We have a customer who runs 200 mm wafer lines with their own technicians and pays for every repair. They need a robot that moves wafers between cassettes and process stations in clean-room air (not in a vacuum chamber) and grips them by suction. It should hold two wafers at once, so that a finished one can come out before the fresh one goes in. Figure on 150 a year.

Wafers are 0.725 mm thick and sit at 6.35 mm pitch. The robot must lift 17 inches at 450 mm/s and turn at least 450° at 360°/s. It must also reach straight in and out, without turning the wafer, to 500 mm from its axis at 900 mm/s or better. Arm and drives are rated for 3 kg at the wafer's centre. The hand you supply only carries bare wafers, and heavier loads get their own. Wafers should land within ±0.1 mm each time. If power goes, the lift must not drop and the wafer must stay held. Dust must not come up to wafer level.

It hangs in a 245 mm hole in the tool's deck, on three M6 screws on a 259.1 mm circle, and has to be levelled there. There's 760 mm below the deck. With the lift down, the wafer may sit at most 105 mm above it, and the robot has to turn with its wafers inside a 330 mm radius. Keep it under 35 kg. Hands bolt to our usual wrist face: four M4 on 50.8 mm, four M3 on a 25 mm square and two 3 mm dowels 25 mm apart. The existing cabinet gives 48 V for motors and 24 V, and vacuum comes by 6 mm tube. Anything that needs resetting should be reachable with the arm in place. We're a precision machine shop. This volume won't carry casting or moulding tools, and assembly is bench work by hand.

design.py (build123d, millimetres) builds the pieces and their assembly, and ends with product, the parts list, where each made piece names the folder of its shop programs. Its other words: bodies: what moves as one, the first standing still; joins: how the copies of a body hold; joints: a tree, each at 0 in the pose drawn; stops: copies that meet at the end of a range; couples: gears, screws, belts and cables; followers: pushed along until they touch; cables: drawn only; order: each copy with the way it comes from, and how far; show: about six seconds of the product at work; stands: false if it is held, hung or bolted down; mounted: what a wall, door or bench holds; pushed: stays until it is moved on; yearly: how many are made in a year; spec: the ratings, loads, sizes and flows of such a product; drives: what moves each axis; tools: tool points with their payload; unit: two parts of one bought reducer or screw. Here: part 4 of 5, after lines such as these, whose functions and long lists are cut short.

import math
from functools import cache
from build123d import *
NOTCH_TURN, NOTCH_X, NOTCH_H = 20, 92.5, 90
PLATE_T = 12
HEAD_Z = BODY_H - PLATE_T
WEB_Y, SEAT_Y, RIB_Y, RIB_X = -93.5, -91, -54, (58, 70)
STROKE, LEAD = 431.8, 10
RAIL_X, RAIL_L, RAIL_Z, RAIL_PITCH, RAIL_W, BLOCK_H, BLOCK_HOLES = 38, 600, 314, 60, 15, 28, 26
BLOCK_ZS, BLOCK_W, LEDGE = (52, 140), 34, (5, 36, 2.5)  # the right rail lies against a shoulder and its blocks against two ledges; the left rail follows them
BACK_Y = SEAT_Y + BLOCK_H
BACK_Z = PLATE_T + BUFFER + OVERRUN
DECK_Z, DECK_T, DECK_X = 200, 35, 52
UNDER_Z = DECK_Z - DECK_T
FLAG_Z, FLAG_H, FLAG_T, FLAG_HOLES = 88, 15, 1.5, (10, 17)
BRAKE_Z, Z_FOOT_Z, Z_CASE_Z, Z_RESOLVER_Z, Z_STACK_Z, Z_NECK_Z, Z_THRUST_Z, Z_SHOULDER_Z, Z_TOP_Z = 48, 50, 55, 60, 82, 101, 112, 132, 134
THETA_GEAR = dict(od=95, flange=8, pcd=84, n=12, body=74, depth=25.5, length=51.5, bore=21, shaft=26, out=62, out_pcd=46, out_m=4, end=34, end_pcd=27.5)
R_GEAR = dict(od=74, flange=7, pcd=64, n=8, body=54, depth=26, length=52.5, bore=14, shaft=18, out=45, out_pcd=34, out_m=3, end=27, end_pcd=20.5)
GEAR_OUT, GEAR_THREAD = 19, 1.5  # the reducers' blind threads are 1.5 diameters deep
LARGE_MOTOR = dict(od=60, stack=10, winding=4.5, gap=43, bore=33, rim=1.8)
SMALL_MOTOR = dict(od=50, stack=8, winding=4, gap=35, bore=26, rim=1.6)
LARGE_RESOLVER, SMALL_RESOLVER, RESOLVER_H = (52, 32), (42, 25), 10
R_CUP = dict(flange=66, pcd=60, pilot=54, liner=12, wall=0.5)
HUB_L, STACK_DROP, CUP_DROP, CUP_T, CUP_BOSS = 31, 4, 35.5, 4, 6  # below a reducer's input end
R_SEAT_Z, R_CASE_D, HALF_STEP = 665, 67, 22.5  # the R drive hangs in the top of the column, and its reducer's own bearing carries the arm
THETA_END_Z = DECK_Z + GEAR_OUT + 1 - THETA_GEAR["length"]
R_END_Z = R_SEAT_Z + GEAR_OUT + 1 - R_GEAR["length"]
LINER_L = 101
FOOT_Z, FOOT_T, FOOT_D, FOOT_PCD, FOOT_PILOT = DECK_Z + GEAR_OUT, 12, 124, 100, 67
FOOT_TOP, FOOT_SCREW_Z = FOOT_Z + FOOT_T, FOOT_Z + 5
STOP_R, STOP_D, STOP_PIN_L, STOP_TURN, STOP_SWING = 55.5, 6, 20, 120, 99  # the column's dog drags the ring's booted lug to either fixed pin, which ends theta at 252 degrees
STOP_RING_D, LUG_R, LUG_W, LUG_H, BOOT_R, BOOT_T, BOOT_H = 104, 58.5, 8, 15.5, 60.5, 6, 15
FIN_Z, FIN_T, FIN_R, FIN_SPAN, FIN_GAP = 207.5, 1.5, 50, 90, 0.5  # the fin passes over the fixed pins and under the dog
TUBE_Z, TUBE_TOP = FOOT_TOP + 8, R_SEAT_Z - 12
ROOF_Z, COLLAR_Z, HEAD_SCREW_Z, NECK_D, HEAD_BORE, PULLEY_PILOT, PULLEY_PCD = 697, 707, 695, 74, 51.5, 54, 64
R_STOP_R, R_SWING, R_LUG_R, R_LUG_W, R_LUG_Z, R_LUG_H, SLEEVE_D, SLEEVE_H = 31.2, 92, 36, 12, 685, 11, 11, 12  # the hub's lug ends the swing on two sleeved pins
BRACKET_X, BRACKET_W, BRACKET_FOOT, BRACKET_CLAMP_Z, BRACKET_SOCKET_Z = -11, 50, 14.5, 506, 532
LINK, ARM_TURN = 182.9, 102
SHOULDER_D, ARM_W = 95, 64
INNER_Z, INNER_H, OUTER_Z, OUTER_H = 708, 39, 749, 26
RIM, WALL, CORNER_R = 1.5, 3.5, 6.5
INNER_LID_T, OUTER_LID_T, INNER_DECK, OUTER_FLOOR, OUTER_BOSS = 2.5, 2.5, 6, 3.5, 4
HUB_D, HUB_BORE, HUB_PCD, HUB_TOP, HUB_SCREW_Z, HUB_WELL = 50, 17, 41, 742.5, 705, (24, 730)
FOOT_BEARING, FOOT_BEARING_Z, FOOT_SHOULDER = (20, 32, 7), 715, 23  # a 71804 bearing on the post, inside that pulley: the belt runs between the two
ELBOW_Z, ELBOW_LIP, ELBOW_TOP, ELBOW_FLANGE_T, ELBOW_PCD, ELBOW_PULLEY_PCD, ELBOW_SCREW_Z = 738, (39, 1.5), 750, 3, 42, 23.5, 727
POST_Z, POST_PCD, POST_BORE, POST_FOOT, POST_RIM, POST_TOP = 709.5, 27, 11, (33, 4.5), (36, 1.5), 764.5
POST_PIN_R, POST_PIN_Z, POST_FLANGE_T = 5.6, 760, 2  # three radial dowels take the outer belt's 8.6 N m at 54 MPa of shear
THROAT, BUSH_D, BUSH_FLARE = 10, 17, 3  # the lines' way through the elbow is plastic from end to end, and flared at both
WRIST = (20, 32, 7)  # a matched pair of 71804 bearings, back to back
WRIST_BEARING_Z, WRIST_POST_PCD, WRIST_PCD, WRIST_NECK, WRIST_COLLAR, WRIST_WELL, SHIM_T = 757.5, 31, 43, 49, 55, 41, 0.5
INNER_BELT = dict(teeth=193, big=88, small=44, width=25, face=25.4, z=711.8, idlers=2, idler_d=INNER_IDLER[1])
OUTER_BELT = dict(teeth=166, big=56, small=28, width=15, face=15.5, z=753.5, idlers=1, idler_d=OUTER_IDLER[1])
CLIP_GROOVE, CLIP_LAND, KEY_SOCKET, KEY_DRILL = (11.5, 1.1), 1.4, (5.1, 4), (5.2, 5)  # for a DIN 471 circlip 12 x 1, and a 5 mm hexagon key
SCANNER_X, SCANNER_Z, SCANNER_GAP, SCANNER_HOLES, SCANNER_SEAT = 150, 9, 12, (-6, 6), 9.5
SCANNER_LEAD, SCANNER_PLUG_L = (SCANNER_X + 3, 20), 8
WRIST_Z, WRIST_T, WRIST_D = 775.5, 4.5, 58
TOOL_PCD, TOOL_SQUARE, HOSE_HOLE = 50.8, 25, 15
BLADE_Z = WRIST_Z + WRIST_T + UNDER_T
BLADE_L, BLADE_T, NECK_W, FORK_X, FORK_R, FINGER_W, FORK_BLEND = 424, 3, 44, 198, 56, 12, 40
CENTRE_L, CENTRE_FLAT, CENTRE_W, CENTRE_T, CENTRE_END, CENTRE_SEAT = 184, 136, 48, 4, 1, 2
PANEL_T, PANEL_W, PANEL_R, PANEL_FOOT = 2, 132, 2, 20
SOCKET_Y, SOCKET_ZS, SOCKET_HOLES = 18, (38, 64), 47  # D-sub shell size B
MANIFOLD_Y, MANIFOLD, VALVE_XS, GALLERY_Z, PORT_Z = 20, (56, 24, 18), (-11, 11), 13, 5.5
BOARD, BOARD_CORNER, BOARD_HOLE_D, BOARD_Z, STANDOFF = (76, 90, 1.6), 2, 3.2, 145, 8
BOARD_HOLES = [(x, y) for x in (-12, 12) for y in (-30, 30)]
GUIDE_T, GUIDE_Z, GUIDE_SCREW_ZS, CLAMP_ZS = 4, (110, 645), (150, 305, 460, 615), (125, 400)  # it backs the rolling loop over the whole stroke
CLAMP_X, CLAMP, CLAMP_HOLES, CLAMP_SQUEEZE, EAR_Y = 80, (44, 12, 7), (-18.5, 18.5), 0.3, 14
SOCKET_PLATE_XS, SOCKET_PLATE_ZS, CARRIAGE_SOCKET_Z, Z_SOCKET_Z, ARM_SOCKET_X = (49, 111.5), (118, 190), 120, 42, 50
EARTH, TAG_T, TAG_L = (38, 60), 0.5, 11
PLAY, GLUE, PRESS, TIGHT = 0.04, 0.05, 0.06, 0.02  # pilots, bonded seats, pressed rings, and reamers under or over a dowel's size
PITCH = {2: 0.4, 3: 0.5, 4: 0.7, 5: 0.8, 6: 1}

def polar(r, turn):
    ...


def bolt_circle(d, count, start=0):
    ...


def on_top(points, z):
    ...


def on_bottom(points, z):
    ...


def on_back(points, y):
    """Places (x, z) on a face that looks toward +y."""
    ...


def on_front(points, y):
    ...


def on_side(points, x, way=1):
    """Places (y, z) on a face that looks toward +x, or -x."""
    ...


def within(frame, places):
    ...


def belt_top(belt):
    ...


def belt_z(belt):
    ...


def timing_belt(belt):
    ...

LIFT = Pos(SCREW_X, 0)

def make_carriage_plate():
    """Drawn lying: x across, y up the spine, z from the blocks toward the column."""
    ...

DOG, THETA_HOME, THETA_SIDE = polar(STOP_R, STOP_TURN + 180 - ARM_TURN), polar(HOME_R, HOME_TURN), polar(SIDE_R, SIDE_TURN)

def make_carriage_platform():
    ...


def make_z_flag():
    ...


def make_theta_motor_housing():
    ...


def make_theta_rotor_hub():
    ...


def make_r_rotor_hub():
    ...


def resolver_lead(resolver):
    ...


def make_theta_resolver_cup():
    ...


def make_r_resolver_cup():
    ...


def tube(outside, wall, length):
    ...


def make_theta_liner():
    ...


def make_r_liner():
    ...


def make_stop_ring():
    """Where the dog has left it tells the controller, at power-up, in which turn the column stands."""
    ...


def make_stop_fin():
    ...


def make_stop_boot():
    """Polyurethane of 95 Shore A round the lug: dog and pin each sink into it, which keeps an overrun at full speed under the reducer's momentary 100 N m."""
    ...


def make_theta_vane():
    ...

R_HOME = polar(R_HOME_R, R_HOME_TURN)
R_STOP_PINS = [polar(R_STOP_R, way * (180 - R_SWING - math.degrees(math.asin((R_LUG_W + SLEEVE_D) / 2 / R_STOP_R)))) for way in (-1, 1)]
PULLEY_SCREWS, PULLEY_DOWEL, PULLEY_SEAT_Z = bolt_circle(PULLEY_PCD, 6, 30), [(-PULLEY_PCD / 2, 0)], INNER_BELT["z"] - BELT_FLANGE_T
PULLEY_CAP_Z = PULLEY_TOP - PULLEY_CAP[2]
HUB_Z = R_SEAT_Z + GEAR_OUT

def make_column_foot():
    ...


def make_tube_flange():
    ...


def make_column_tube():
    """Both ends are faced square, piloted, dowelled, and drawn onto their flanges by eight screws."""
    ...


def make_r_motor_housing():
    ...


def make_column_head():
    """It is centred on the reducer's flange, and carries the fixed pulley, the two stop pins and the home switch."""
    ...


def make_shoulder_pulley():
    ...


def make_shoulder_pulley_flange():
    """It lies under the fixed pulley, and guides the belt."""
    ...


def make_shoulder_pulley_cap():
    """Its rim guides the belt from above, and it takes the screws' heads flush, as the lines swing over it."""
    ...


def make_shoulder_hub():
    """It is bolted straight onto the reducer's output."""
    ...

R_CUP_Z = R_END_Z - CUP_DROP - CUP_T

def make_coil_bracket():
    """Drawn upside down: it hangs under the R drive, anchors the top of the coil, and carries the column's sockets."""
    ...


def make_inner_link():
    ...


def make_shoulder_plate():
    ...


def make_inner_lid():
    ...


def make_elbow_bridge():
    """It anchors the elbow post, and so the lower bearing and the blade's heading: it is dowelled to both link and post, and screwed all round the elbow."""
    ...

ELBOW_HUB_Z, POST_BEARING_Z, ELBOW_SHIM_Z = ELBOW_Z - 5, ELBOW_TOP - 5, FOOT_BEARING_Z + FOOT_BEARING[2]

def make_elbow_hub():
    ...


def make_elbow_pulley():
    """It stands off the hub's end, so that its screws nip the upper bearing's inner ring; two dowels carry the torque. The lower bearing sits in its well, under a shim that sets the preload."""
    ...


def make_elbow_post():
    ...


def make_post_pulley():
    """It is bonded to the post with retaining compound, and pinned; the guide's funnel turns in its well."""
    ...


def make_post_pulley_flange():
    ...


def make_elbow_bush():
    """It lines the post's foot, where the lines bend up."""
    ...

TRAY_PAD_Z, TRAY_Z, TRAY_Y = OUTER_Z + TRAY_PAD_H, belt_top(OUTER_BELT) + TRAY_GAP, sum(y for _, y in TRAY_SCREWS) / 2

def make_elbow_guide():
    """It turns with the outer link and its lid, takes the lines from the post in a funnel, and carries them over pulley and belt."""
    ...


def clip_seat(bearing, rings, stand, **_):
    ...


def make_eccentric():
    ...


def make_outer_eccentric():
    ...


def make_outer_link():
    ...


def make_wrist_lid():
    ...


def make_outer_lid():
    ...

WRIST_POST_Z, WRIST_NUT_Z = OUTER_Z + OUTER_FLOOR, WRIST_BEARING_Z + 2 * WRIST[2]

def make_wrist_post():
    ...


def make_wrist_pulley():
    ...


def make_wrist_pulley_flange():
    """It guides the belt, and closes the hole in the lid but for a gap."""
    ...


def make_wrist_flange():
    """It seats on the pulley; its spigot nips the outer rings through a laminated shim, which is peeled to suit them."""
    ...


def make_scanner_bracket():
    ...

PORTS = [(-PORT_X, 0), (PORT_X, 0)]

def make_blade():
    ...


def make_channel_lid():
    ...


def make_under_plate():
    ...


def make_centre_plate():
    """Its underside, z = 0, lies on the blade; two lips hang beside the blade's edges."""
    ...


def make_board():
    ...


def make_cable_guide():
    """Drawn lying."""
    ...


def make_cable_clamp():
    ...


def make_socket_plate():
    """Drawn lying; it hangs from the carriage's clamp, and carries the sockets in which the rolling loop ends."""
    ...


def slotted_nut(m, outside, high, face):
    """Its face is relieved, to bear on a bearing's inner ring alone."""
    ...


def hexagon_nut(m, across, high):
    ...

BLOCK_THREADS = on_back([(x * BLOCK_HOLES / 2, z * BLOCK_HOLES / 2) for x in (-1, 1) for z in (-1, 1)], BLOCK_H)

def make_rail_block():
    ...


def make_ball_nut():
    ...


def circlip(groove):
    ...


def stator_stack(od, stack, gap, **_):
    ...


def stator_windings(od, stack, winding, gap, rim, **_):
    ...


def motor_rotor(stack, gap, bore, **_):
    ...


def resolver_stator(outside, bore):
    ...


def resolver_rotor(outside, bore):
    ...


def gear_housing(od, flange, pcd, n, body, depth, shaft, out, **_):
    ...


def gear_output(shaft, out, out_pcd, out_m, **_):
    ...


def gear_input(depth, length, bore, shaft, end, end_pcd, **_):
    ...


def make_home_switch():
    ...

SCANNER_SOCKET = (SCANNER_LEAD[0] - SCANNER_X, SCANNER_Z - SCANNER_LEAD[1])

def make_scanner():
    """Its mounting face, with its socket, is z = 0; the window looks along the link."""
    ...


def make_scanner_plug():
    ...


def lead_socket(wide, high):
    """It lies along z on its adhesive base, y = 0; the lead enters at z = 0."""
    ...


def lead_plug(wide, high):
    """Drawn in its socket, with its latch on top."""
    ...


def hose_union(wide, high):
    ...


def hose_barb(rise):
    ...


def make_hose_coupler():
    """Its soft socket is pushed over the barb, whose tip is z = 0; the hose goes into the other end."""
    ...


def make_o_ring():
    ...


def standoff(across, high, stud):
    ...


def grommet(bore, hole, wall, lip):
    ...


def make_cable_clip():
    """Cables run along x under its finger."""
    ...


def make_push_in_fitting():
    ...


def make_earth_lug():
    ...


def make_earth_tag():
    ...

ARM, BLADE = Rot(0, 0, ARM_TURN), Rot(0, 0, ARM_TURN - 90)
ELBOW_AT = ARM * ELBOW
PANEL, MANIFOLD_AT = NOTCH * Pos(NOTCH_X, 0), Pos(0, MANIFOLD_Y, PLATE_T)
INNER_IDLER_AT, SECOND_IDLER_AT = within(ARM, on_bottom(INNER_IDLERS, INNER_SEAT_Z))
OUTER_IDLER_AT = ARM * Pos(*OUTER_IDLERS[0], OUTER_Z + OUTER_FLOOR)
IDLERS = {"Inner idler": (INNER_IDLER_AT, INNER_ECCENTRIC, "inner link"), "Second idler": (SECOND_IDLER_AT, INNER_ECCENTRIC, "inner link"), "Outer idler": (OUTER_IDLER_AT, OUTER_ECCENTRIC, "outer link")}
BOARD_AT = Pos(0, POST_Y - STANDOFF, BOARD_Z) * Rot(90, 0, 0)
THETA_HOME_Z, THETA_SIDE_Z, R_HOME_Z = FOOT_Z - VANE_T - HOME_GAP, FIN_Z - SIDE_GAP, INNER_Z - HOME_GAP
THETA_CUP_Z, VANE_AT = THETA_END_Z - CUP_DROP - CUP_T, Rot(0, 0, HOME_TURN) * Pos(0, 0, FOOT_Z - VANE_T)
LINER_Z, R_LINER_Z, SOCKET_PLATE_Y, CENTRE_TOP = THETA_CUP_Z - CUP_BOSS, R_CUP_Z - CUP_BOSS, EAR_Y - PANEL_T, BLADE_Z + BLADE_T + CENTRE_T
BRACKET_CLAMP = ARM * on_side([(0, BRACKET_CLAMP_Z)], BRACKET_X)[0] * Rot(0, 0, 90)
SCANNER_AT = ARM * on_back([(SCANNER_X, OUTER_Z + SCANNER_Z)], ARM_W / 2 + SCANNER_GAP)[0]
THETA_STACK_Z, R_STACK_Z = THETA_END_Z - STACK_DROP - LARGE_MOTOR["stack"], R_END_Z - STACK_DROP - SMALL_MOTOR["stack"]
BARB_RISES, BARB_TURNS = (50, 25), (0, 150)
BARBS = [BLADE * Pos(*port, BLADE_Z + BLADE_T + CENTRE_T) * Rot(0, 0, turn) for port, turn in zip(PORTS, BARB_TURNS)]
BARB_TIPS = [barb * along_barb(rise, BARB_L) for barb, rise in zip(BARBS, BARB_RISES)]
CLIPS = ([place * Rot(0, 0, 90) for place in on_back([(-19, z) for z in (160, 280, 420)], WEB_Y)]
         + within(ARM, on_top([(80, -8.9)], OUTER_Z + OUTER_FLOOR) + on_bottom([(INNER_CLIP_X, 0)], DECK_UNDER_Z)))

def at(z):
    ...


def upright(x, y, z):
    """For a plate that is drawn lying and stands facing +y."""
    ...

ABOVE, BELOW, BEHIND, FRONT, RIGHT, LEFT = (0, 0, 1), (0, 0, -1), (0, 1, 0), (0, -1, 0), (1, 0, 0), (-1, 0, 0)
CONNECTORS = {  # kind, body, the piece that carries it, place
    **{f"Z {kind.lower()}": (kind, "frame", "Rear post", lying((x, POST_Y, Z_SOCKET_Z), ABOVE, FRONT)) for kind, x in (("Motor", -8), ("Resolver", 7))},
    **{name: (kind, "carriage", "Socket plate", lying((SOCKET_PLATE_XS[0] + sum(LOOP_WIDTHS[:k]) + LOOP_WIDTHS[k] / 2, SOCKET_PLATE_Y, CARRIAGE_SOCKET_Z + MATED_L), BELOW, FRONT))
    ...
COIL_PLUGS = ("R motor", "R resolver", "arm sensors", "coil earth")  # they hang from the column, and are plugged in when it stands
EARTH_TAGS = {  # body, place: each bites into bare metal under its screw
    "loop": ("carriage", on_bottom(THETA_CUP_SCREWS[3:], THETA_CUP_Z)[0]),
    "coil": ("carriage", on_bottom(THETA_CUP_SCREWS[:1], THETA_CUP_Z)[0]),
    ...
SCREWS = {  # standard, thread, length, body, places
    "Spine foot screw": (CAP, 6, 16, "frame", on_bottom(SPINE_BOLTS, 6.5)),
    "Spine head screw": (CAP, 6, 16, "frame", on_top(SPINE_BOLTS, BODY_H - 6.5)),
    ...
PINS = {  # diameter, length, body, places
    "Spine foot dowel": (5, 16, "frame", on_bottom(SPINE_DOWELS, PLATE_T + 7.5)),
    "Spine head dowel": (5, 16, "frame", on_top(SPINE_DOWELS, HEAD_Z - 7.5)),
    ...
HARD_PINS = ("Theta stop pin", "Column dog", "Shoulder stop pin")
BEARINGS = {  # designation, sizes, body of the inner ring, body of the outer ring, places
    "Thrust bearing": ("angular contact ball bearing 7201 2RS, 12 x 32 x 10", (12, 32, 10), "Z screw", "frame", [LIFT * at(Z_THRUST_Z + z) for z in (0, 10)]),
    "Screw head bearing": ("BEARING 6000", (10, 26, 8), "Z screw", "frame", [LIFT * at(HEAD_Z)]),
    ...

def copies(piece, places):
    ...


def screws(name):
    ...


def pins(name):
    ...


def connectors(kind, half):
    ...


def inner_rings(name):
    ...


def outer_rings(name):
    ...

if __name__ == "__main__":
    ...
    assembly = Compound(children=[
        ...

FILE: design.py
        MANIFOLD_AT * on_side([(3, GALLERY_Z)], MANIFOLD[0] / 2)[0] * make_push_in_fitting(),  # Manifold fitting-1
        BOARD_AT * make_board(),  # Board-1
        *copies(standoff(5.5, STANDOFF, 6), within(BOARD_AT, on_top(BOARD_HOLES, -STANDOFF))),  # Standoff
        upright(CLAMP_X, RIB_Y, GUIDE_Z[0]) * make_cable_guide(),  # Cable guide-1
        *copies(make_cable_clamp(), on_back([(CLAMP_X, z) for z in CLAMP_ZS], RIB_Y + GUIDE_T) + on_front([(CLAMP_X, DECK_Z - DECK_T / 2)], SOCKET_PLATE_Y) + [BRACKET_CLAMP]),  # Cable clamp
        Pos(*EARTH, PLATE_T) * Rot(0, 0, 270) * make_earth_lug(),  # Earth lug-1
        *copies(make_earth_tag(), [place for _, place in EARTH_TAGS.values()]),  # Earth tag
        *connectors("Motor", lead_socket),  # Motor socket
        *connectors("Motor", lead_plug),  # Motor plug
        *connectors("Resolver", lead_socket),  # Resolver socket
        *connectors("Resolver", lead_plug),  # Resolver plug
        *connectors("Sensor", lead_socket),  # Sensor socket
        *connectors("Sensor", lead_plug),  # Sensor plug
        *connectors("Earth", lead_socket),  # Earth socket
        *connectors("Earth", lead_plug),  # Earth plug
        *connectors("Hose", hose_union),  # Hose union
        upright(0, BACK_Y, BACK_Z) * make_carriage_plate(),  # Carriage plate-1
        at(UNDER_Z) * make_carriage_platform(),  # Carriage platform-1
        upright(CLAMP_X, SOCKET_PLATE_Y, SOCKET_PLATE_ZS[0]) * make_socket_plate(),  # Socket plate-1
        *copies(make_rail_block(), [Pos(x, SEAT_Y, z) for x in (-RAIL_X, RAIL_X) for z in BLOCK_ZS]),  # Rail block
        Pos(0, BACK_Y, FLAG_Z) * make_z_flag(),  # Z flag-1
        LIFT * at(UNDER_Z) * make_ball_nut(),  # Ball nut-1
        at(DECK_Z) * gear_housing(**THETA_GEAR),  # Theta gear housing-1
        at(UNDER_Z) * make_theta_motor_housing(),  # Theta motor housing-1
        at(THETA_STACK_Z) * stator_stack(**LARGE_MOTOR),  # Theta stator-1
        at(THETA_STACK_Z) * stator_windings(**LARGE_MOTOR),  # Theta windings-1
        at(THETA_END_Z - CUP_DROP) * make_theta_resolver_cup(),  # Theta resolver cup-1
        at(THETA_END_Z - CUP_DROP) * resolver_lead(LARGE_RESOLVER) * grommet(3.5, 4.5, CUP_T, 5.2),  # Resolver grommet-1
        at(THETA_END_Z - HUB_L) * resolver_stator(*LARGE_RESOLVER),  # Theta resolver stator-1
        at(LINER_Z) * make_theta_liner(),  # Theta liner-1
        *copies(make_home_switch(), [Pos(*THETA_HOME, THETA_HOME_Z), ARM * Pos(*R_HOME, R_HOME_Z), Pos(*THETA_SIDE, THETA_SIDE_Z)]),  # Home switch
        at(DECK_Z) * gear_input(**THETA_GEAR),  # Theta wave generator-1
        at(THETA_END_Z) * make_theta_rotor_hub(),  # Theta rotor hub-1
        at(THETA_STACK_Z) * motor_rotor(**LARGE_MOTOR),  # Theta rotor-1
        at(THETA_END_Z - HUB_L) * resolver_rotor(*LARGE_RESOLVER),  # Theta resolver rotor-1
        Rot(0, 0, STOP_TURN) * at(DECK_Z) * make_stop_ring(),  # Stop ring-1
        Rot(0, 0, STOP_TURN) * at(FIN_Z) * make_stop_fin(),  # Stop fin-1
        Rot(0, 0, STOP_TURN) * at(DECK_Z + LUG_H - BOOT_H) * make_stop_boot(),  # Stop boot-1
        ARM * at(DECK_Z) * gear_output(**THETA_GEAR),  # Theta gear output-1
        ARM * at(FOOT_Z) * make_column_foot(),  # Column foot-1
        VANE_AT * make_theta_vane(),  # Theta vane-1
        ARM * at(FOOT_TOP) * make_tube_flange(),  # Tube flange-1
        ARM * at(R_SEAT_Z) * make_r_motor_housing(),  # R motor housing-1
        ARM * Rot(0, 0, HALF_STEP) * at(R_SEAT_Z) * gear_housing(**R_GEAR),  # R gear housing-1
        ARM * at(R_STACK_Z) * stator_stack(**SMALL_MOTOR),  # R stator-1
        ARM * at(R_STACK_Z) * stator_windings(**SMALL_MOTOR),  # R windings-1
        ARM * at(R_END_Z - CUP_DROP) * make_r_resolver_cup(),  # R resolver cup-1
        ARM * at(R_END_Z - CUP_DROP) * resolver_lead(SMALL_RESOLVER) * grommet(3.5, 4.5, CUP_T, 5.2),  # Resolver grommet-2
        at(R_END_Z - HUB_L) * resolver_stator(*SMALL_RESOLVER),  # R resolver stator-1
        at(R_LINER_Z) * make_r_liner(),  # R liner-1
        *copies(tube(R_CUP["liner"] - 2 * R_CUP["wall"] + 0.1, 1.05, 6), [at(R_LINER_Z - 1.5), at(R_LINER_Z + LINER_L - 4.5)]),  # Small cable bush
        ARM * Pos(BRACKET_X, 0, R_CUP_Z) * Rot(180, 0, 0) * make_coil_bracket(),  # Coil bracket-1
        *copies(hexagon_nut(3, 5.5, 2.4), within(BRACKET_CLAMP, on_bottom([(x, 0) for x in CLAMP_HOLES], -PANEL_T))),  # Coil clamp nut
        ARM * at(TUBE_Z) * make_column_tube(),  # Column tube-1
        ARM * at(R_SEAT_Z) * make_column_head(),  # Column head-1
        *copies(tube(SLEEVE_D, (SLEEVE_D - 4.9) / 2, SLEEVE_H), within(ARM, on_bottom(R_STOP_PINS, ROOF_Z))),  # Stop sleeve
        ARM * at(INNER_BELT["z"]) * make_shoulder_pulley(),  # Shoulder pulley-1
        ARM * at(PULLEY_SEAT_Z) * make_shoulder_pulley_flange(),  # Shoulder pulley flange-1
        ARM * at(PULLEY_CAP_Z) * make_shoulder_pulley_cap(),  # Shoulder pulley cap-1
        ARM * at(R_SEAT_Z) * gear_input(**R_GEAR),  # R wave generator-1
        ARM * at(R_END_Z) * make_r_rotor_hub(),  # R rotor hub-1
        at(R_STACK_Z) * motor_rotor(**SMALL_MOTOR),  # R rotor-1
        at(R_END_Z - HUB_L) * resolver_rotor(*SMALL_RESOLVER),  # R resolver rotor-1
        ARM * Rot(0, 0, HALF_STEP) * at(R_SEAT_Z) * gear_output(**R_GEAR),  # R gear output-1
        ARM * at(HUB_Z) * make_shoulder_hub(),  # Shoulder hub-1
        *copies(tube(HUB_BORE + 0.1, 1.05, 10), [at(HUB_WELL[1] - 6), at(LINER_Z - 1.5), at(LINER_Z + LINER_L - 8.5)]),  # Cable bush
        ARM * at(INNER_Z) * make_inner_link(),  # Inner link-1
        ARM * at(INNER_Z) * make_shoulder_plate(),  # Shoulder plate-1
        ARM * at(INNER_Z) * make_inner_lid(),  # Inner lid-1
        ARM * at(INNER_Z) * make_elbow_bridge(),  # Elbow bridge-1
        ARM * at(belt_z(INNER_BELT)) * timing_belt(INNER_BELT),  # Inner belt-1
        *copies(make_eccentric(), [INNER_IDLER_AT, SECOND_IDLER_AT]),  # Eccentric
        OUTER_IDLER_AT * make_outer_eccentric(),  # Outer eccentric-1
        *copies(circlip(CLIP_GROOVE[0]), [place * at(clip_seat(**sizes) + 0.05) for place, sizes, _ in IDLERS.values()]),  # Idler circlip
        ELBOW_AT * at(POST_Z) * make_elbow_post(),  # Elbow post-1
        ELBOW_AT * at(ELBOW_TOP) * make_post_pulley(),  # Post pulley-1
        ELBOW_AT * at(OUTER_BELT["z"] - POST_FLANGE_T) * make_post_pulley_flange(),  # Post pulley flange-1
        ELBOW_AT * at(POST_Z) * make_elbow_bush(),  # Elbow bush-1
        ELBOW_AT * at(POST_Z + BUSH_FLARE) * tube(POST_BORE + PRESS, (POST_BORE + PRESS - THROAT) / 2, POST_TOP - POST_Z - BUSH_FLARE),  # Post liner-1
        ARM * at(TRAY_PAD_Z) * make_elbow_guide(),  # Elbow guide-1
        ELBOW_AT * at(ELBOW_HUB_Z) * make_elbow_hub(),  # Elbow hub-1
        ELBOW_AT * at(INNER_BELT["z"]) * make_elbow_pulley(),  # Elbow pulley-1
        ELBOW_AT * at(ELBOW_SHIM_Z) * tube(FOOT_BEARING[1] - 0.2, 1.4, SHIM_T),  # Elbow shim-1
        ARM * at(OUTER_Z) * make_outer_link(),  # Outer link-1

        ARM * at(OUTER_Z + OUTER_H - OUTER_LID_T) * make_outer_lid(),  # Outer lid-1
        ARM * at(OUTER_Z + OUTER_H - OUTER_LID_T) * make_wrist_lid(),  # Wrist lid-1
        ARM * at(belt_z(OUTER_BELT)) * timing_belt(OUTER_BELT),  # Outer belt-1
        ARM * at(WRIST_POST_Z) * make_wrist_post(),  # Wrist post-1
        at(WRIST_NUT_Z) * slotted_nut(20, 27, 3.5, 23.5),  # Wrist nut-1
        SCANNER_AT * at(-SCANNER_GAP) * make_scanner_bracket(),  # Scanner bracket-1
        SCANNER_AT * make_scanner(),  # Scanner-1
        SCANNER_AT * Pos(*SCANNER_SOCKET) * make_scanner_plug(),  # Scanner plug-1
        ARM * at(OUTER_Z) * on_back([SCANNER_LEAD], ARM_W / 2)[0] * grommet(2.6, 3.5, WALL, 4),  # Scanner grommet-1
        ARM * at(OUTER_BELT["z"]) * make_wrist_pulley(),  # Wrist pulley-1
        at(belt_top(OUTER_BELT)) * make_wrist_pulley_flange(),  # Wrist pulley flange-1
        at(WRIST_NUT_Z) * tube(WRIST[1] - 0.2, 1.4, SHIM_T),  # Wrist shim-1
        BLADE * at(WRIST_Z) * make_wrist_flange(),  # Wrist flange-1
        BLADE * at(WRIST_Z + WRIST_T) * make_under_plate(),  # Under plate-1
        BLADE * at(BLADE_Z) * make_blade(),  # Blade-1
        *copies(make_channel_lid(), [BLADE * Rot(0, 0, turn) * at(BLADE_Z) for turn in (0, 180)]),  # Channel lid
        BLADE * at(BLADE_Z + BLADE_T) * make_centre_plate(),  # Centre plate-1
        *copies(make_o_ring(), within(BLADE, on_top(PORTS, BLADE_Z + BLADE_T + 0.4))),  # O-ring
        BARBS[0] * hose_barb(BARB_RISES[0]),  # Steep barb-1
        BARBS[1] * hose_barb(BARB_RISES[1]),  # Low barb-1
        BARB_TIPS[1] * make_hose_coupler(),  # Hose coupler-1
        BLADE * at(BLADE_Z + BLADE_T + CENTRE_T) * grommet(12.6, HOSE_HOLE, BLADE_T + CENTRE_T, 17),  # Wrist grommet-1
        *copies(make_cable_clip(), CLIPS),  # Cable clip
        *inner_rings("Thrust bearing"),  # Thrust bearing inner ring
        *outer_rings("Thrust bearing"),  # Thrust bearing outer ring
        *inner_rings("Screw head bearing"),  # Screw head bearing inner ring
        *outer_rings("Screw head bearing"),  # Screw head bearing outer ring
        *inner_rings("Elbow bearing"),  # Elbow bearing inner ring
        *outer_rings("Elbow bearing"),  # Elbow bearing outer ring
        *inner_rings("Elbow foot bearing"),  # Elbow foot bearing inner ring
        *outer_rings("Elbow foot bearing"),  # Elbow foot bearing outer ring
        *inner_rings("Post bearing"),  # Post bearing inner ring
        *outer_rings("Post bearing"),  # Post bearing outer ring
        *inner_rings("Wrist bearing"),  # Wrist bearing inner ring
        *outer_rings("Wrist bearing"),  # Wrist bearing outer ring
        *inner_rings("Inner idler"),  # Inner idler inner ring
        *outer_rings("Inner idler"),  # Inner idler outer ring
        *inner_rings("Second idler"),  # Second idler inner ring
        *outer_rings("Second idler"),  # Second idler outer ring
        *inner_rings("Outer idler"),  # Outer idler inner ring
        *outer_rings("Outer idler"),  # Outer idler outer ring
        *pins("Spine foot dowel"),  # Spine foot dowel
        *pins("Spine head dowel"),  # Spine head dowel
        *pins("Platform dowel"),  # Platform dowel
        *pins("Theta stop pin"),  # Theta stop pin
        *pins("Column dog"),  # Column dog
        *pins("Shoulder stop pin"),  # Shoulder stop pin
        *pins("Tube foot dowel"),  # Tube foot dowel
        *pins("Tube head dowel"),  # Tube head dowel
        *pins("Shoulder pulley dowel"),  # Shoulder pulley dowel
        *pins("Shoulder hub dowel"),  # Shoulder hub dowel
        *pins("Bridge dowel"),  # Bridge dowel
        *pins("Elbow post dowel"),  # Elbow post dowel
        *pins("Post pulley dowel"),  # Post pulley dowel
        *pins("Elbow pulley dowel"),  # Elbow pulley dowel
        *pins("Blade dowel"),  # Blade dowel
        *screws("Spine foot screw"),  # Spine foot screw
        *screws("Spine head screw"),  # Spine head screw
        *screws("Post foot screw"),  # Post foot screw
        *screws("Post head screw"),  # Post head screw
        *screws("Flange screw"),  # Flange screw
        *screws("Retainer screw"),  # Retainer screw
        *screws("Levelling screw"),  # Levelling screw
        *screws("Rail screw"),  # Rail screw
        *screws("Switch screw"),  # Switch screw
        *screws("Front seam screw"),  # Front seam screw
        *screws("Rear seam screw"),  # Rear seam screw
        *screws("Z motor screw"),  # Z motor screw
        *screws("Z tie screw"),  # Z tie screw
        *screws("Z cap screw"),  # Z cap screw
        *screws("Brake screw"),  # Brake screw
        *screws("Panel screw"),  # Panel screw
        *screws("Fan bracket screw"),  # Fan bracket screw
        *screws("Fan screw"),  # Fan screw
        *screws("Manifold screw"),  # Manifold screw
        *screws("Valve screw"),  # Valve screw
        *screws("Board screw"),  # Board screw
        *screws("Guide screw"),  # Guide screw
        *screws("Guide clamp screw"),  # Guide clamp screw
        *screws("Earth screw"),  # Earth screw
        *screws("Block screw"),  # Block screw
        *screws("Platform screw"),  # Platform screw
        *screws("Flag screw"),  # Flag screw
        *screws("Ball nut screw"),  # Ball nut screw
        *screws("Carriage clamp screw"),  # Carriage clamp screw
        *screws("Theta switch set screw"),  # Theta switch set screw
        *screws("Theta gear screw"),  # Theta gear screw
        *screws("Theta housing screw"),  # Theta housing screw
        *screws("Theta cup screw"),  # Theta cup screw
        *screws("Theta hub screw"),  # Theta hub screw
        *screws("Column foot screw"),  # Column foot screw
        *screws("Vane screw"),  # Vane screw
        *screws("Tube flange screw"),  # Tube flange screw
        *screws("R gear screw"),  # R gear screw
        *screws("R cup screw"),  # R cup screw
        *screws("Coil bracket screw"),  # Coil bracket screw
        *screws("Coil clamp screw"),  # Coil clamp screw
        *screws("Tube foot screw"),  # Tube foot screw
        *screws("Tube head screw"),  # Tube head screw
        *screws("R switch set screw"),  # R switch set screw
        *screws("Shoulder pulley screw"),  # Shoulder pulley screw
        *screws("R hub screw"),  # R hub screw
        *screws("Shoulder hub screw"),  # Shoulder hub screw
        *screws("Inner link screw"),  # Inner link screw
        *screws("Inner idler screw"),  # Inner idler screw
        *screws("Shoulder plate screw"),  # Shoulder plate screw
        *screws("Inner lid screw"),  # Inner lid screw
        *screws("Bridge screw"),  # Bridge screw
        *screws("Inner earth screw"),  # Inner earth screw
        *screws("Elbow post screw"),  # Elbow post screw
        *screws("Elbow pulley screw"),  # Elbow pulley screw
        *screws("Outer link screw"),  # Outer link screw
        *screws("Outer idler screw"),  # Outer idler screw
        *screws("Elbow guide screw"),  # Elbow guide screw
        *screws("Wrist post screw"),  # Wrist post screw
        *screws("Outer lid screw"),  # Outer lid screw
        *screws("Wrist lid screw"),  # Wrist lid screw
        *screws("Outer earth screw"),  # Outer earth screw
        *screws("Scanner screw"),  # Scanner screw
        *screws("Wrist flange screw"),  # Wrist flange screw
        *screws("Blade screw"),  # Blade screw
        *screws("Blade tie screw"),  # Blade tie screw
        *screws("Blade earth screw"),  # Blade earth screw
    ])


# What the pieces are

ALLOY, SHEET, STAINLESS = "aluminium 6061-T6", "aluminium 5052-H32", "stainless steel 303"
MADE = {
    (ALLOY, "aluminium"): ["Base plate", "Head plate", "Top flange", "Z motor foot", "Z motor housing", "Z bearing cap", "Carriage plate", "Carriage platform", "Theta motor housing", "Theta resolver cup",
                           "Stop ring", "Column foot", "Tube flange", "Column tube", "R motor housing", "R resolver cup", "Column head", "Shoulder pulley", "Shoulder pulley cap", "Shoulder hub", "Inner link", "Inner lid",
                           "Elbow bridge", "Elbow pulley", "Post pulley", "Post pulley flange", "Outer link", "Outer lid", "Wrist lid", "Wrist pulley", "Wrist pulley flange", "Manifold", "Cable guide"],
    (ALLOY, "#8f8d80 anodised aluminium"): ["Centre plate", "Scanner bracket"],
    (ALLOY, "#6a6866 ptfe coating"): ["Blade"],
    ("aluminium 6063-T6", "aluminium"): ["Spine", "Rear post"],
    (SHEET, "aluminium"): ["Left cover", "Right cover", "Connector panel", "Fan bracket", "Channel lid", "Seal retainer", "Socket plate", "Coil bracket"],
    (SHEET, "black paint"): ["Under plate"],
    (STAINLESS, "stainless steel"): ["Z rotor hub", "Theta rotor hub", "R rotor hub", "Elbow hub", "Elbow post", "Eccentric", "Outer eccentric", "Wrist post", "Wrist flange"],
    ("stainless steel 304", "stainless steel"): ["Theta liner", "R liner", "Z flag", "Shoulder pulley flange"],
    ("steel C45", "nickel"): ["Brake plate"],
    ("mild steel S235", "nickel"): ["Shoulder plate", "Theta vane", "Stop fin"],
    ("rubber", "black rubber"): ["Stop boot"],
    ("PTFE", "white plastic"): ["Seal ring"],
    ("acetal (POM)", "black plastic"): ["Cable clamp", "Elbow bush"],
    ("PA12", "white plastic"): ["Elbow guide"],
    ("FR4", "green"): ["Board"],
}


def thread(male, d, pitch, low, high, place=Location()):
    return {"male": male, "d": d, "pitch": pitch, "from": list((place * Pos(0, 0, high)).position), "to": list((place * Pos(0, 0, low)).position)}


def tappings(m, depth, places):
    return [thread(False, m, PITCH[m], -depth, 0, place) for place in places]


def bought(name, material, finish, grams, *threads, **more):
    return {"bought": name, "material": material, "finish": finish, "grams": grams, **({"threads": list(threads)} if threads else {}), **more}


def motor_pieces(axis, name, grams):
    return {f"{axis} stator": bought(name, "laminated silicon steel", "steel", grams[0]), f"{axis} windings": bought(name, "copper, potted", "copper", grams[1]),
            f"{axis} rotor": bought(name, "steel ring with neodymium magnets", "nickel", grams[2])}


def resolver_pieces(axis, sizes, grams):
    name = f"frameless resolver {sizes[0]} x {RESOLVER_H}, bore {sizes[1]}, 7 V 10 kHz"
    return {f"{axis} resolver stator": bought(name, "laminated steel and copper", "copper", grams[0]), f"{axis} resolver rotor": bought(name, "laminated steel and copper", "steel", grams[1])}


def connector_pieces(kind, name, grams):
    return {f"{kind} {half}": bought(f"keyed and latched connector pair, {name}, socket on an adhesive base", "PA6", "white plastic", grams) for half in ("socket", "plug")}


def gear_pieces(axis, name, gear, grams):
    return {f"{axis} gear housing": bought(name, "alloy steel", "grey steel", grams[0]),
            f"{axis} gear output": bought(name, "bearing steel", "bright steel", grams[1], *tappings(gear["out_m"], GEAR_THREAD * gear["out_m"], on_top(bolt_circle(gear["out_pcd"], 8), GEAR_OUT))),
            f"{axis} wave generator": bought(name, "alloy steel", "bright steel", grams[2], *tappings(3, GEAR_THREAD * 3, on_bottom(bolt_circle(gear["end_pcd"], 6), GEAR_OUT + 1 - gear["length"])))}


LARGE_MOTOR_NAME, BALL_SCREW_NAME = "frameless torque motor 60 x 10, bore 33, 0.5 N m, 48 V", "ball screw and nut 16 x 10, thread 546 long, 10.8 kN, ends machined to order"
BRAKE_NAME = "spring-applied brake 1 N m, 24 V 9 W, bore 8, 56 x 29"
BOUGHT = {
    "Rail": bought("profile rail 15, 600 long", "bearing steel", "ground steel", 870),
    "Rail block": bought("profile rail carriage 15, standard, recirculating balls, 11.4 kN", "bearing steel", "ground steel", 180, *tappings(4, 5.2, BLOCK_THREADS)),
    "Ball screw": bought(BALL_SCREW_NAME, "bearing steel", "bright steel", 900, thread(True, 16, LEAD, 0, HEAD_Z - Z_SHOULDER_Z), thread(True, 12, 1, Z_NECK_Z - Z_SHOULDER_Z, Z_THRUST_Z + 1 - Z_SHOULDER_Z),
                         thread(True, 10, 1, Z_RESOLVER_Z - 7 - Z_SHOULDER_Z, Z_RESOLVER_Z + 2 - Z_SHOULDER_Z)),
    "Ball nut": bought(BALL_SCREW_NAME, "bearing steel", "grey steel", 241, thread(False, 16, LEAD, -10, 47)),
    "Thrust nut": bought("slotted precision lock nut M12x1 with locking screw, 20 x 8", "steel C45", "blackened steel", 12, thread(False, 12, 1, 0, 8)),
    "Fan nut": {"bought": "ISO4032 M3"},
    "Coil clamp nut": {"bought": "ISO4032 M3"},
    "Z hub nut": {"bought": "ISO4035 M10x1"},
    "Z hub key": bought("round-ended key 3 x 3 x 16 to DIN 6885", "steel C45", "bright steel", 1.1),
    "Brake key": bought("round-ended key 2 x 2 x 8 to DIN 6885", "steel C45", "bright steel", 0.2),
    "Circlip": bought("shaft circlip DIN 471 10 x 1, groove 9.6 x 1.1", "spring steel", "blackened steel", 0.4, flexible=True),
    "Brake body": bought(BRAKE_NAME, "mild steel S235", "zinc steel", 305),
    "Brake disc": bought(BRAKE_NAME, "steel hub, aluminium disc with linings", "black linings", 25),
    **motor_pieces("Z", LARGE_MOTOR_NAME, (68, 70, 54)), **motor_pieces("Theta", LARGE_MOTOR_NAME, (68, 70, 54)),
    **motor_pieces("R", "frameless torque motor 50 x 8, bore 26, 0.25 N m, 48 V", (40, 43, 33)),
    **resolver_pieces("Z", LARGE_RESOLVER, (48, 22)), **resolver_pieces("Theta", LARGE_RESOLVER, (48, 22)), **resolver_pieces("R", SMALL_RESOLVER, (30, 18)),
    **gear_pieces("Theta", "hollow-shaft strain wave reducer with output bearing, size 20, ratio 50, 25 N m", THETA_GEAR, (938, 276, 120)),
    **gear_pieces("R", "hollow-shaft strain wave reducer with output bearing, size 14, ratio 100, 7.8 N m", R_GEAR, (483, 142, 74)),
    "Inner belt": bought("timing belt AT3, high-power polyurethane with close-wound steel cords, 25 wide, endless, 579 long, working pull 1600 N, 40 N/cm a tooth", "rubber", "black rubber", 38, flexible=True),
    "Outer belt": bought("timing belt AT3, high-power polyurethane with close-wound steel cords, 15 wide, endless, 498 long, working pull 930 N, 40 N/cm a tooth", "rubber", "black rubber", 20, flexible=True),
    "Idler circlip": bought("shaft circlip DIN 471 12 x 1, groove 11.5 x 1.1", "spring steel", "blackened steel", 0.5, flexible=True),
    "Post liner": bought("thin-walled PTFE sleeve 11 x 10, cut 52 long, oversize for an H7 bore", "PTFE", "white plastic", 1.9),
    "Wrist shim": bought("laminated shim ring 29 x 31.8 x 0.5, peeled to suit from 0.8", "stainless steel 304", "stainless steel", 0.5),
    "Elbow shim": bought("laminated shim ring 29 x 31.8 x 0.5, leaves of 0.025, peeled to suit from 0.8", "stainless steel 304", "stainless steel", 0.5),
    "Stop sleeve": bought("buffer sleeve 11 x 5 x 12, polyurethane rubber 90 Shore A", "rubber", "black rubber", 1.1),
    "Wrist nut": bought("slotted ring or lock nut M20x1, 4 slots, 27 x 3.5", "brass", "nickel", 6, thread(False, 20, 1, 0, 3.5)),
    "Buffer": bought("stop buffer 16 x 10 with one stud M4, polyurethane rubber 95 Shore A, 1200 N/mm", "rubber", "black rubber", 4, thread(True, 4, 0.7, -8, 0)),
    "Z switch": bought("fork light barrier, slot 5, 24 V PNP", "PBT", "black plastic", 4),
    "Home switch": bought("inductive proximity switch, plain barrel 4 x 25, range 1 mm, 24 V PNP", "stainless steel 303", "stainless steel", 3),
    "Scanner": bought("wafer mapping laser sensor, class 1, 24 V 1 W", "PBT", "black plastic", 18),
    "Scanner plug": bought("keyed sensor plug, 3 poles, moulded on its lead", "PVC", "black plastic", 0.4),
    **connector_pieces("Motor", "3 poles, 13 A", 2), **connector_pieces("Resolver", "8 poles, 2 A", 0.8), **connector_pieces("Sensor", "4 poles, 2 A", 0.5),
    **connector_pieces("Earth", "1 pole, 16 A", 0.6),
    "Hose union": bought("push-in union for 2.5 hose, straight, on an adhesive base", "PBT", "grey plastic", 0.9),
    "Steep barb": bought("hose barb M3 with gasket for 2.5 x 1.5 hose, swivelling, 50 degrees", "brass", "nickel", 0.7, thread(True, 3, 0.5, -3, 0)),
    "Low barb": bought("hose barb M3 with gasket for 2.5 x 1.5 hose, swivelling, 25 degrees", "brass", "nickel", 0.7, thread(True, 3, 0.5, -3, 0)),
    "Hose coupler": bought("push-on coupling from a 2 mm barb to 2.5 hose", "PP", "white plastic", 0.3),
    "O-ring": {"bought": "ORING 3.5x1"},
    "Power socket": bought("D-sub panel connector, male, 25 pins, turned contacts 7.5 A", "steel and PBT", "zinc steel", 16, *tappings(3, 3, on_top([(s * SOCKET_HOLES / 2, 0) for s in (-1, 1)], 0))),
    "Signal socket": bought("D-sub panel socket, female, shell B, 44 pins high density, 3 A", "steel and PBT", "zinc steel", 16, *tappings(3, 3, on_top([(s * SOCKET_HOLES / 2, 0) for s in (-1, 1)], 0))),
    "Jack screw": bought("D-sub jack screw M3, 4 high, with a 5 mm stud", "brass", "nickel", 0.8, thread(True, 3, 0.5, -5, 0), thread(False, 3, 0.5, 1, 4)),
    "Standoff": bought("hexagon spacer M3, 8 high, with a 6 mm stud", "brass", "brass", 1.8, thread(True, 3, 0.5, -6, 0), thread(False, 3, 0.5, 2, STANDOFF)),
    "Vacuum inlet": bought("push-in bulkhead union M12x1, 6 mm tube outside, 4 mm inside", "PBT", "black plastic", 7, thread(True, 12, 1, -14, 0)),
    "Inlet nut": bought("hex lock nut M12x1, 15 across flats, 2.5 high", "brass", "nickel", 1.7, thread(False, 12, 1, 0, 2.5)),
    "Cord grip": bought("strain relief bushing, hole 8 x 7.3, twin cord 3.8 x 1.8, panel to 2", "pa6", "black plastic", 0.5),
    "Cable clip": bought("self-adhesive flat cable clip, 14 x 10, opening 9 x 2.6", "pa6", "white plastic", 0.2),
    "Cable bush": bought("plain polymer bush 15 x 17 x 10, oversize for an H7 bore", "pa6", "grey plastic", 0.7),
    "Small cable bush": bought("plain polymer bush 9 x 11 x 6, oversize for an H7 bore", "pa6", "grey plastic", 0.3),
    "Resolver grommet": bought("rubber grommet for a 4.5 mm hole, bore 3.5, 4 mm wall", "rubber", "black rubber", 0.1),
    "Wrist grommet": bought("rubber grommet for a 15 mm hole, bore 12.6, 7 mm wall", "rubber", "black rubber", 0.7),
    "Scanner grommet": bought("rubber grommet for a 3.5 mm hole, bore 2.6, 3.5 mm wall", "rubber", "black rubber", 0.1),
    "Lead connector": bought("wire to wire connector, 2 poles, mated pair", "PA6", "white plastic", 1.5),
    "Lead plug": bought("moulded cable plug, 2 poles, 24 V", "PVC", "black plastic", 6),
    "Fan": bought("axial fan 60 x 60 x 15, 24 V 1.7 W, 28 m3/h", "PBT", "black plastic", 40),
    "Valve": bought("miniature solenoid valve 3/2 for vacuum, 10 wide, open at rest, with face gasket, 24 V 1 W", "PBT", "grey plastic", 12),
    "Filter": bought("in-line vacuum filter M5 with gasket, 10 um, barb for 2.5 hose", "PC", "white plastic", 3, thread(True, 5, 0.8, -4, 0)),
    "Vacuum sensor": bought("vacuum sensor M5 with gasket, 0 to -100 kPa, 24 V", "PBT", "grey plastic", 5, thread(True, 5, 0.8, -4, 0)),
    "Manifold fitting": bought("push-in fitting M5 with gasket, 4 mm tube, straight", "brass", "nickel", 3, thread(True, 5, 0.8, -4, 0)),
    "Earth lug": bought("ring terminal M4 with locking teeth, 1.5 mm2", "copper", "tin", 0.7),
    "Earth tag": bought("ring terminal M3 with locking teeth, 1.5 mm2", "phosphor bronze", "tin", 0.4),
    **{name: {"bought": f"{standard} M{m}x{length}", "finish": "stainless steel"} for name, (standard, m, length, *_) in SCREWS.items()},
    **{name: {"bought": f"ISO2338 {d}x{length}"} for name, (d, length, *_) in PINS.items() if name not in HARD_PINS},
    **{name: bought(f"hardened dowel pin {d} m6 x {length}, steel, ISO 8734", "hardened steel, 60 HRC", "ground steel", round(0.00617 * d * d * length, 1))
       for name, (d, length, *_) in PINS.items() if name in HARD_PINS},
    **{f"{name} {ring} ring": {"bought": kind, "material": "bearing steel", "finish": "ground steel"} for name, (kind, *_) in BEARINGS.items() for ring in ("inner", "outer")},
}


def one(*names):
    return [name if name[-1].isdigit() else f"{name}-1" for name in names]


def many(name, count=None):
    return [f"{name}-{k + 1}" for k in range(count or len({**SCREWS, **PINS}[name][-1]))]


def rings(name, k=1):
    return [f"{name} inner ring-{k}", f"{name} outer ring-{k}"]


def halves(*names):
    """The copies of these connectors, each socket before its plug."""
    found = []
    for name in names:
        kind = CONNECTORS[name][0]
        k = [other for other, (its_kind, *_) in CONNECTORS.items() if its_kind == kind].index(name) + 1
        found += [f"Hose union-{k}"] if kind == "Hose" else [f"{kind} socket-{k}", f"{kind} plug-{k}"]
    return found


def tag(name):
    return f"Earth tag-{list(EARTH_TAGS).index(name) + 1}"


BODIES = {
    "frame": one("Base plate"),
    "Z screw": one("Ball screw", "Z rotor hub", "Z rotor", "Z resolver rotor", "Brake disc", "Thrust nut", "Z hub nut", "Z hub key", "Brake key", "Circlip"),
    "carriage": one("Carriage plate", "Carriage platform", "Z flag", "Ball nut", "Cable clamp-3", "Socket plate", "Theta gear housing", "Theta motor housing", "Theta stator", "Theta windings",
                    "Theta resolver cup", "Theta resolver stator", "Theta liner", "Cable bush-2", "Cable bush-3", "Home switch-1", "Home switch-3", "Resolver grommet-1") + many("Rail block", 4),
    "theta rotor": one("Theta wave generator", "Theta rotor hub", "Theta rotor", "Theta resolver rotor"),
    "stop ring": one("Stop ring", "Stop boot", "Stop fin"),
    "column": one("Theta gear output", "Column foot", "Theta vane", "Tube flange", "Column tube", "R motor housing", "R gear housing", "R stator", "R windings", "R resolver cup", "R resolver stator", "R liner",
                  "Resolver grommet-2", "Coil bracket", "Cable clamp-4", "Column head", "Home switch-2", "Shoulder pulley", "Shoulder pulley flange", "Shoulder pulley cap")
              + many("Small cable bush", 2) + many("Coil clamp nut", 2) + many("Stop sleeve", 2),
    "R rotor": one("R wave generator", "R rotor hub", "R rotor", "R resolver rotor"),
    "inner link": one("R gear output", "Shoulder hub", "Cable bush-1", "Inner link", "Shoulder plate", "Inner lid", "Elbow bridge", "Inner belt", "Cable clip-5",
                      "Elbow post", "Post pulley", "Post pulley flange", "Elbow bush", "Post liner") + many("Eccentric", 2) + many("Idler circlip", 2),
    "inner idler": [],
    "second idler": [],
    "outer link": one("Elbow hub", "Elbow pulley", "Elbow shim", "Outer link", "Outer lid", "Wrist lid", "Outer belt", "Outer eccentric", "Idler circlip-3", "Elbow guide", "Wrist post", "Wrist nut",
                      "Scanner bracket", "Scanner", "Scanner plug", "Scanner grommet", "Cable clip-4"),
    "outer idler": [],
    "blade": one("Wrist pulley", "Wrist pulley flange", "Wrist shim", "Wrist flange", "Under plate", "Blade", "Centre plate", "Steep barb", "Low barb", "Hose coupler", "Wrist grommet")
             + many("Channel lid", 2) + many("O-ring", 2),
}
for fixing, (*_, carrier, _places) in {**SCREWS, **PINS}.items():
    BODIES[carrier] += many(fixing)
for bearing, (_, _, inside, outside, seats) in BEARINGS.items():
    BODIES[inside] += many(f"{bearing} inner ring", len(seats))
    BODIES[outside] += many(f"{bearing} outer ring", len(seats))
for connector, (_, carrier, *_) in CONNECTORS.items():
    BODIES[carrier] += halves(connector)
for earthed, (carrier, _) in EARTH_TAGS.items():
    BODIES[carrier].append(tag(earthed))

JOINS = [[*one(a, b), "glue"] for a, b in [
    ("Z stator", "Z motor housing"), ("Z rotor", "Z rotor hub"), ("Z resolver stator", "Brake plate"), ("Z resolver rotor", "Z rotor hub"),
    *[pair for axis in ("Theta", "R") for pair in ((f"{axis} stator", f"{axis} motor housing"), (f"{axis} rotor", f"{axis} rotor hub"), (f"{axis} resolver stator", f"{axis} resolver cup"),
                                                   (f"{axis} resolver rotor", f"{axis} rotor hub"), (f"{axis} liner", f"{axis} resolver cup"))],
    ("Channel lid-1", "Blade"), ("Channel lid-2", "Blade"), ("Stop boot", "Stop ring"), ("Stop fin", "Stop ring"), ("Post pulley", "Elbow post"),
    *zip(many("Cable clip", 5), ("Spine", "Spine", "Spine", "Outer link", "Inner link")), *[(halves(name)[0], seat) for name, (_, _, seat, _) in CONNECTORS.items()]]]
JOINS += [[pin, f"{seat}-1", "press"] for name, seat in [
    ("Spine foot dowel", "Spine"), ("Spine head dowel", "Spine"), ("Platform dowel", "Carriage platform"), ("Theta stop pin", "Carriage platform"), ("Column dog", "Column foot"),
    ("Tube foot dowel", "Tube flange"), ("Tube head dowel", "R motor housing"), ("Shoulder stop pin", "Column head"), ("Shoulder pulley dowel", "Column head"), ("Shoulder hub dowel", "Shoulder hub"),
    ("Bridge dowel", "Inner link"), ("Elbow post dowel", "Elbow post"), ("Post pulley dowel", "Post pulley"), ("Elbow pulley dowel", "Elbow hub"), ("Blade dowel", "Wrist flange")] for pin in many(name)]
JOINS += [[*one(a, b), "press"] for a, b in [
    *zip(many("Cable bush", 3), ("Shoulder hub", "Theta liner", "Theta liner")), *[(bush, "R liner") for bush in many("Small cable bush", 2)], *zip(many("Stop sleeve", 2), many("Shoulder stop pin")),
    ("Post pulley flange", "Post pulley"), ("Elbow bush", "Elbow post"), ("Post liner", "Elbow post"), ("Wrist pulley flange", "Wrist pulley"), ("Hose coupler", "Low barb")]]
JOINS += [[*one("Cord grip", "Connector panel"), "snap"]]
JOINS += [[*one(clip, axle), "snap"] for clip, axle in zip(many("Idler circlip", 3), ("Eccentric-1", "Eccentric-2", "Outer eccentric"))]  # a circlip's free bore is 11: it springs into its groove and grips there


# Order of assembly: cables and hoses are drawn in as it goes, and every screw but those of covers, lids, settings and earth tags gets locking compound

OUTWARD, INWARD = (*polar(1, NOTCH_TURN), 0), (*polar(-1, NOTCH_TURN), 0)
ALONG_ARM, BESIDE_ARM = (*polar(1, ARM_TURN), 0), (*polar(1, ARM_TURN + 90), 0)


def put(names, way=None, travel=30):
    names = [f"@{name[1:]}" if name[0] == "@" else one(name)[0] for name in ([names] if isinstance(names, str) else names)]
    return {"put": names, **({"from": list(way), "travel": travel} if way else {})}


def fit(name, travel=None):
    """The screws or pins of one name, each along its own axis."""
    *sizes, _, places = {**SCREWS, **PINS}[name]
    steps = {}
    for copy, place in zip(many(name), places):
        steps.setdefault(tuple(round(v, 5) + 0.0 for v in Plane(place).z_dir), []).append(copy)
    return [put(names, way, travel or sizes[-1] + 10) for way, names in steps.items()]


def unit(name, steps, way, travel):
    return [{"group": name, "steps": steps}, put(f"@{name}", way, travel)]


def stick(seat, way, travel=15):
    """The connectors that one piece carries, but for the plugs whose leads come later."""
    return [put(halves(name)[:1 if name in (*COIL_PLUGS, "R switch") else 2], BEHIND if name == "coil earth" else way, travel) for name, (_, _, its_seat, _) in CONNECTORS.items() if its_seat == seat]


def rotor_unit(axis):
    return [put(f"{axis} rotor hub"), put(f"{axis} rotor", BELOW, 40), put(f"{axis} resolver rotor", BELOW, 15)]


def cup_unit(axis, k, low_bush, top_bush):
    return [put(f"{axis} resolver cup"), put(f"Resolver grommet-{k}", BELOW, 8), put(f"{axis} resolver stator", ABOVE, 15), put(f"{axis} liner", BELOW, LINER_L + 5),
            put(low_bush, BELOW, 12), put(top_bush, ABOVE, 12)]


def gear_set(axis):
    return [f"{axis} gear housing", f"{axis} gear output", f"{axis} wave generator"]


def idler_unit(name, axle, way, travel):
    k, count = list(IDLERS).index(name) + 1, IDLERS[name][1]["rings"]
    return unit(f"{name.lower()} unit", [put(axle), *[put(rings(name, n + 1), way, 25) for n in range(count)], put(f"Idler circlip-{k}", way, 10)], way, travel)


# The blocks are run onto the rails and the carriage is screwed to them there; the left rail is tightened last, as the carriage is run along it
GUIDES = [
    put("Spine"), *fit("Spine foot dowel"), *fit("Spine head dowel"), put(many("Rail", 2), BEHIND, 50), *fit("Rail screw"), put(many("Z switch", 3), BEHIND, 50), *fit("Switch screw"),
    put(many("Cable clip", 3), BEHIND, 50), put("Cable guide", BEHIND, 10), *fit("Guide screw"), put(["Cable clamp-1", "Cable clamp-2"], BEHIND, 10), *fit("Guide clamp screw"),
    put(["Rail block-2", "Rail block-4"], BELOW, 180), put(["Rail block-1", "Rail block-3"], BELOW, 90),
    *unit("carriage unit", [put("Carriage platform"), *fit("Platform dowel"), put("Carriage plate", FRONT), *fit("Platform screw"), put("Z flag", FRONT), *fit("Flag screw"), *fit("Theta stop pin"),
                            put(["Home switch-1", "Home switch-3"], BELOW, 55), *fit("Theta switch set screw"), put("Socket plate", FRONT, 15), *stick("Socket plate", FRONT),
                            put("Cable clamp-3", FRONT, 15), *fit("Carriage clamp screw")], BEHIND, 40), *fit("Block screw")]
THETA_DRIVE = [
    put(gear_set("Theta"), ABOVE, 40), *fit("Theta gear screw"), *unit("theta rotor unit", rotor_unit("Theta"), BELOW, 40), *fit("Theta hub screw"),
    *unit("theta stator unit", [put("Theta motor housing"), put(["Theta stator", "Theta windings"], ABOVE)], BELOW, 45), *fit("Theta housing screw"),
    *unit("theta cup unit", cup_unit("Theta", 1, "Cable bush-2", "Cable bush-3"), BELOW, 105), put([tag("loop"), tag("coil")], BELOW, 10), *fit("Theta cup screw"),
    *unit("stop ring unit", [put("Stop ring"), put("Stop boot", ABOVE, 20), put("Stop fin", ABOVE, 15)], ABOVE, 25),
    *unit("foot unit", [put("Column foot"), *fit("Column dog"), put("Theta vane", BELOW, 15), *fit("Vane screw")], ABOVE, 20), *fit("Column foot screw")]
Z_HOUSING = [put("Z motor housing"), put(rings("Thrust bearing", 1), ABOVE), put(rings("Thrust bearing", 2), ABOVE), put("Z bearing cap", ABOVE, 10), *fit("Z cap screw")]
Z_DRIVE = [
    put(["Ball screw", "Ball nut"], BELOW, 560), *fit("Ball nut screw"), *unit("Z housing unit", Z_HOUSING, BELOW, 110), put("Thrust nut", BELOW, 80), {"put": one("Z hub key"), "path": [[3, 0, 0], [0, 0, -60]]},
    *unit("Z rotor unit", rotor_unit("Z"), BELOW, 70), put("Z hub nut", BELOW), put(["Z stator", "Z windings"], BELOW, 70),
    *unit("brake plate unit", [put("Brake plate"), put("Z resolver stator", ABOVE, 15)], BELOW, 40), {"put": one("Brake key"), "path": [[3, 0, 0], [0, 0, -20]]},
    put(["Brake body", "Brake disc"], BELOW, 20), *fit("Brake screw"), put("Z motor foot", BELOW, 40), *fit("Z tie screw", 60)]
PANEL_UNIT = [
    put("Connector panel"), put(["Power socket", "Signal socket"], INWARD, 12), put(many("Jack screw", 4), OUTWARD), put("Vacuum inlet", OUTWARD, 40), put("Inlet nut", INWARD, 15), put("Cord grip", OUTWARD)]
MANIFOLD_UNIT = [
    put("Manifold"), put(many("Valve", 2), ABOVE), *fit("Valve screw"), put(many("Filter", 2), FRONT, 10), put(many("Vacuum sensor", 2), BEHIND, 10), put("Manifold fitting", RIGHT, 10)]
R_DRIVE = [
    put("R motor housing"), *fit("Tube head dowel"), put(["R stator", "R windings"], ABOVE, 55), put(gear_set("R"), ABOVE, 40), *fit("R gear screw"), *unit("R rotor unit", rotor_unit("R"), BELOW, 45),
    *fit("R hub screw"), *unit("R cup unit", cup_unit("R", 2, *many("Small cable bush", 2)), BELOW, 100), put(tag("column"), BELOW, 10), *fit("R cup screw"),
    *unit("coil bracket unit", [put("Coil bracket"), *stick("Coil bracket", ALONG_ARM), put("Cable clamp-4", ALONG_ARM, 15), *fit("Coil clamp screw"),
                                put(many("Coil clamp nut", 2), [-v for v in ALONG_ARM], 8)], BELOW, 15), *fit("Coil bracket screw"),
    *unit("shoulder hub unit", [put("Shoulder hub"), put("Cable bush-1", ABOVE, 25), *fit("Shoulder hub dowel")], ABOVE, 15), *fit("Shoulder hub screw", 70)]
COLUMN_HEAD = [
    put("Column head"), *fit("Shoulder stop pin", 50), put(many("Stop sleeve", 2), BELOW, 35), *fit("Shoulder pulley dowel"), put("Home switch-2", BELOW, 50), *fit("R switch set screw")]
ELBOW_UNIT = [
    put("Inner link"), *fit("Bridge dowel"), *stick("Inner link", BELOW, 40), put("Cable clip-5", BELOW, 40), put(rings("Elbow bearing"), BELOW, 45),
    *unit("elbow hub unit", [put("Elbow hub"), *fit("Elbow pulley dowel")], ABOVE, 25), put("Elbow pulley", BELOW, 35), *fit("Elbow pulley screw", 40),
    put("Elbow shim", BELOW, 20), put(rings("Elbow foot bearing"), BELOW, 20)]
# The elbow's shim is peeled so that the bridge, screwed home, preloads both bearings with about 300 N
POST_UNIT = [put("Elbow post"), put("Post liner", BELOW, 60), put("Elbow bush", BELOW, 8), *fit("Elbow post dowel"), put("Elbow bridge", BELOW, 10), *fit("Elbow post screw")]
# The belt hangs slack on the shoulder pulley while the link is lowered into it. The idlers go in from below with their throws outward; turned alike they tension it to 600 N a span, turned against each other they trim the elbow
INNER_ARM = [
    put("Shoulder plate", ABOVE, 40), put("Shoulder pulley flange", ABOVE, 35), put("Shoulder pulley", ABOVE, 35), put("Inner belt", ABOVE, 35), put("Shoulder pulley cap", ABOVE, 20),
    *fit("Shoulder pulley screw"), *unit("elbow unit", ELBOW_UNIT, ABOVE, 45), *fit("Inner link screw"), *fit("Shoulder plate screw"), put(tag("inner link"), BELOW), *fit("Inner earth screw", 35),
    *unit("bridge unit", POST_UNIT, BELOW, 65), *fit("Bridge screw"), *idler_unit("Inner idler", "Eccentric-1", BELOW, 40), *idler_unit("Second idler", "Eccentric-2", BELOW, 40), *fit("Inner idler screw"),
    put("Inner lid", BELOW, 10), *fit("Inner lid screw"), put(rings("Post bearing"), ABOVE, 25),
    *unit("post pulley unit", [put("Post pulley"), put("Post pulley flange", BELOW, 8)], ABOVE, 20), *fit("Post pulley dowel")]
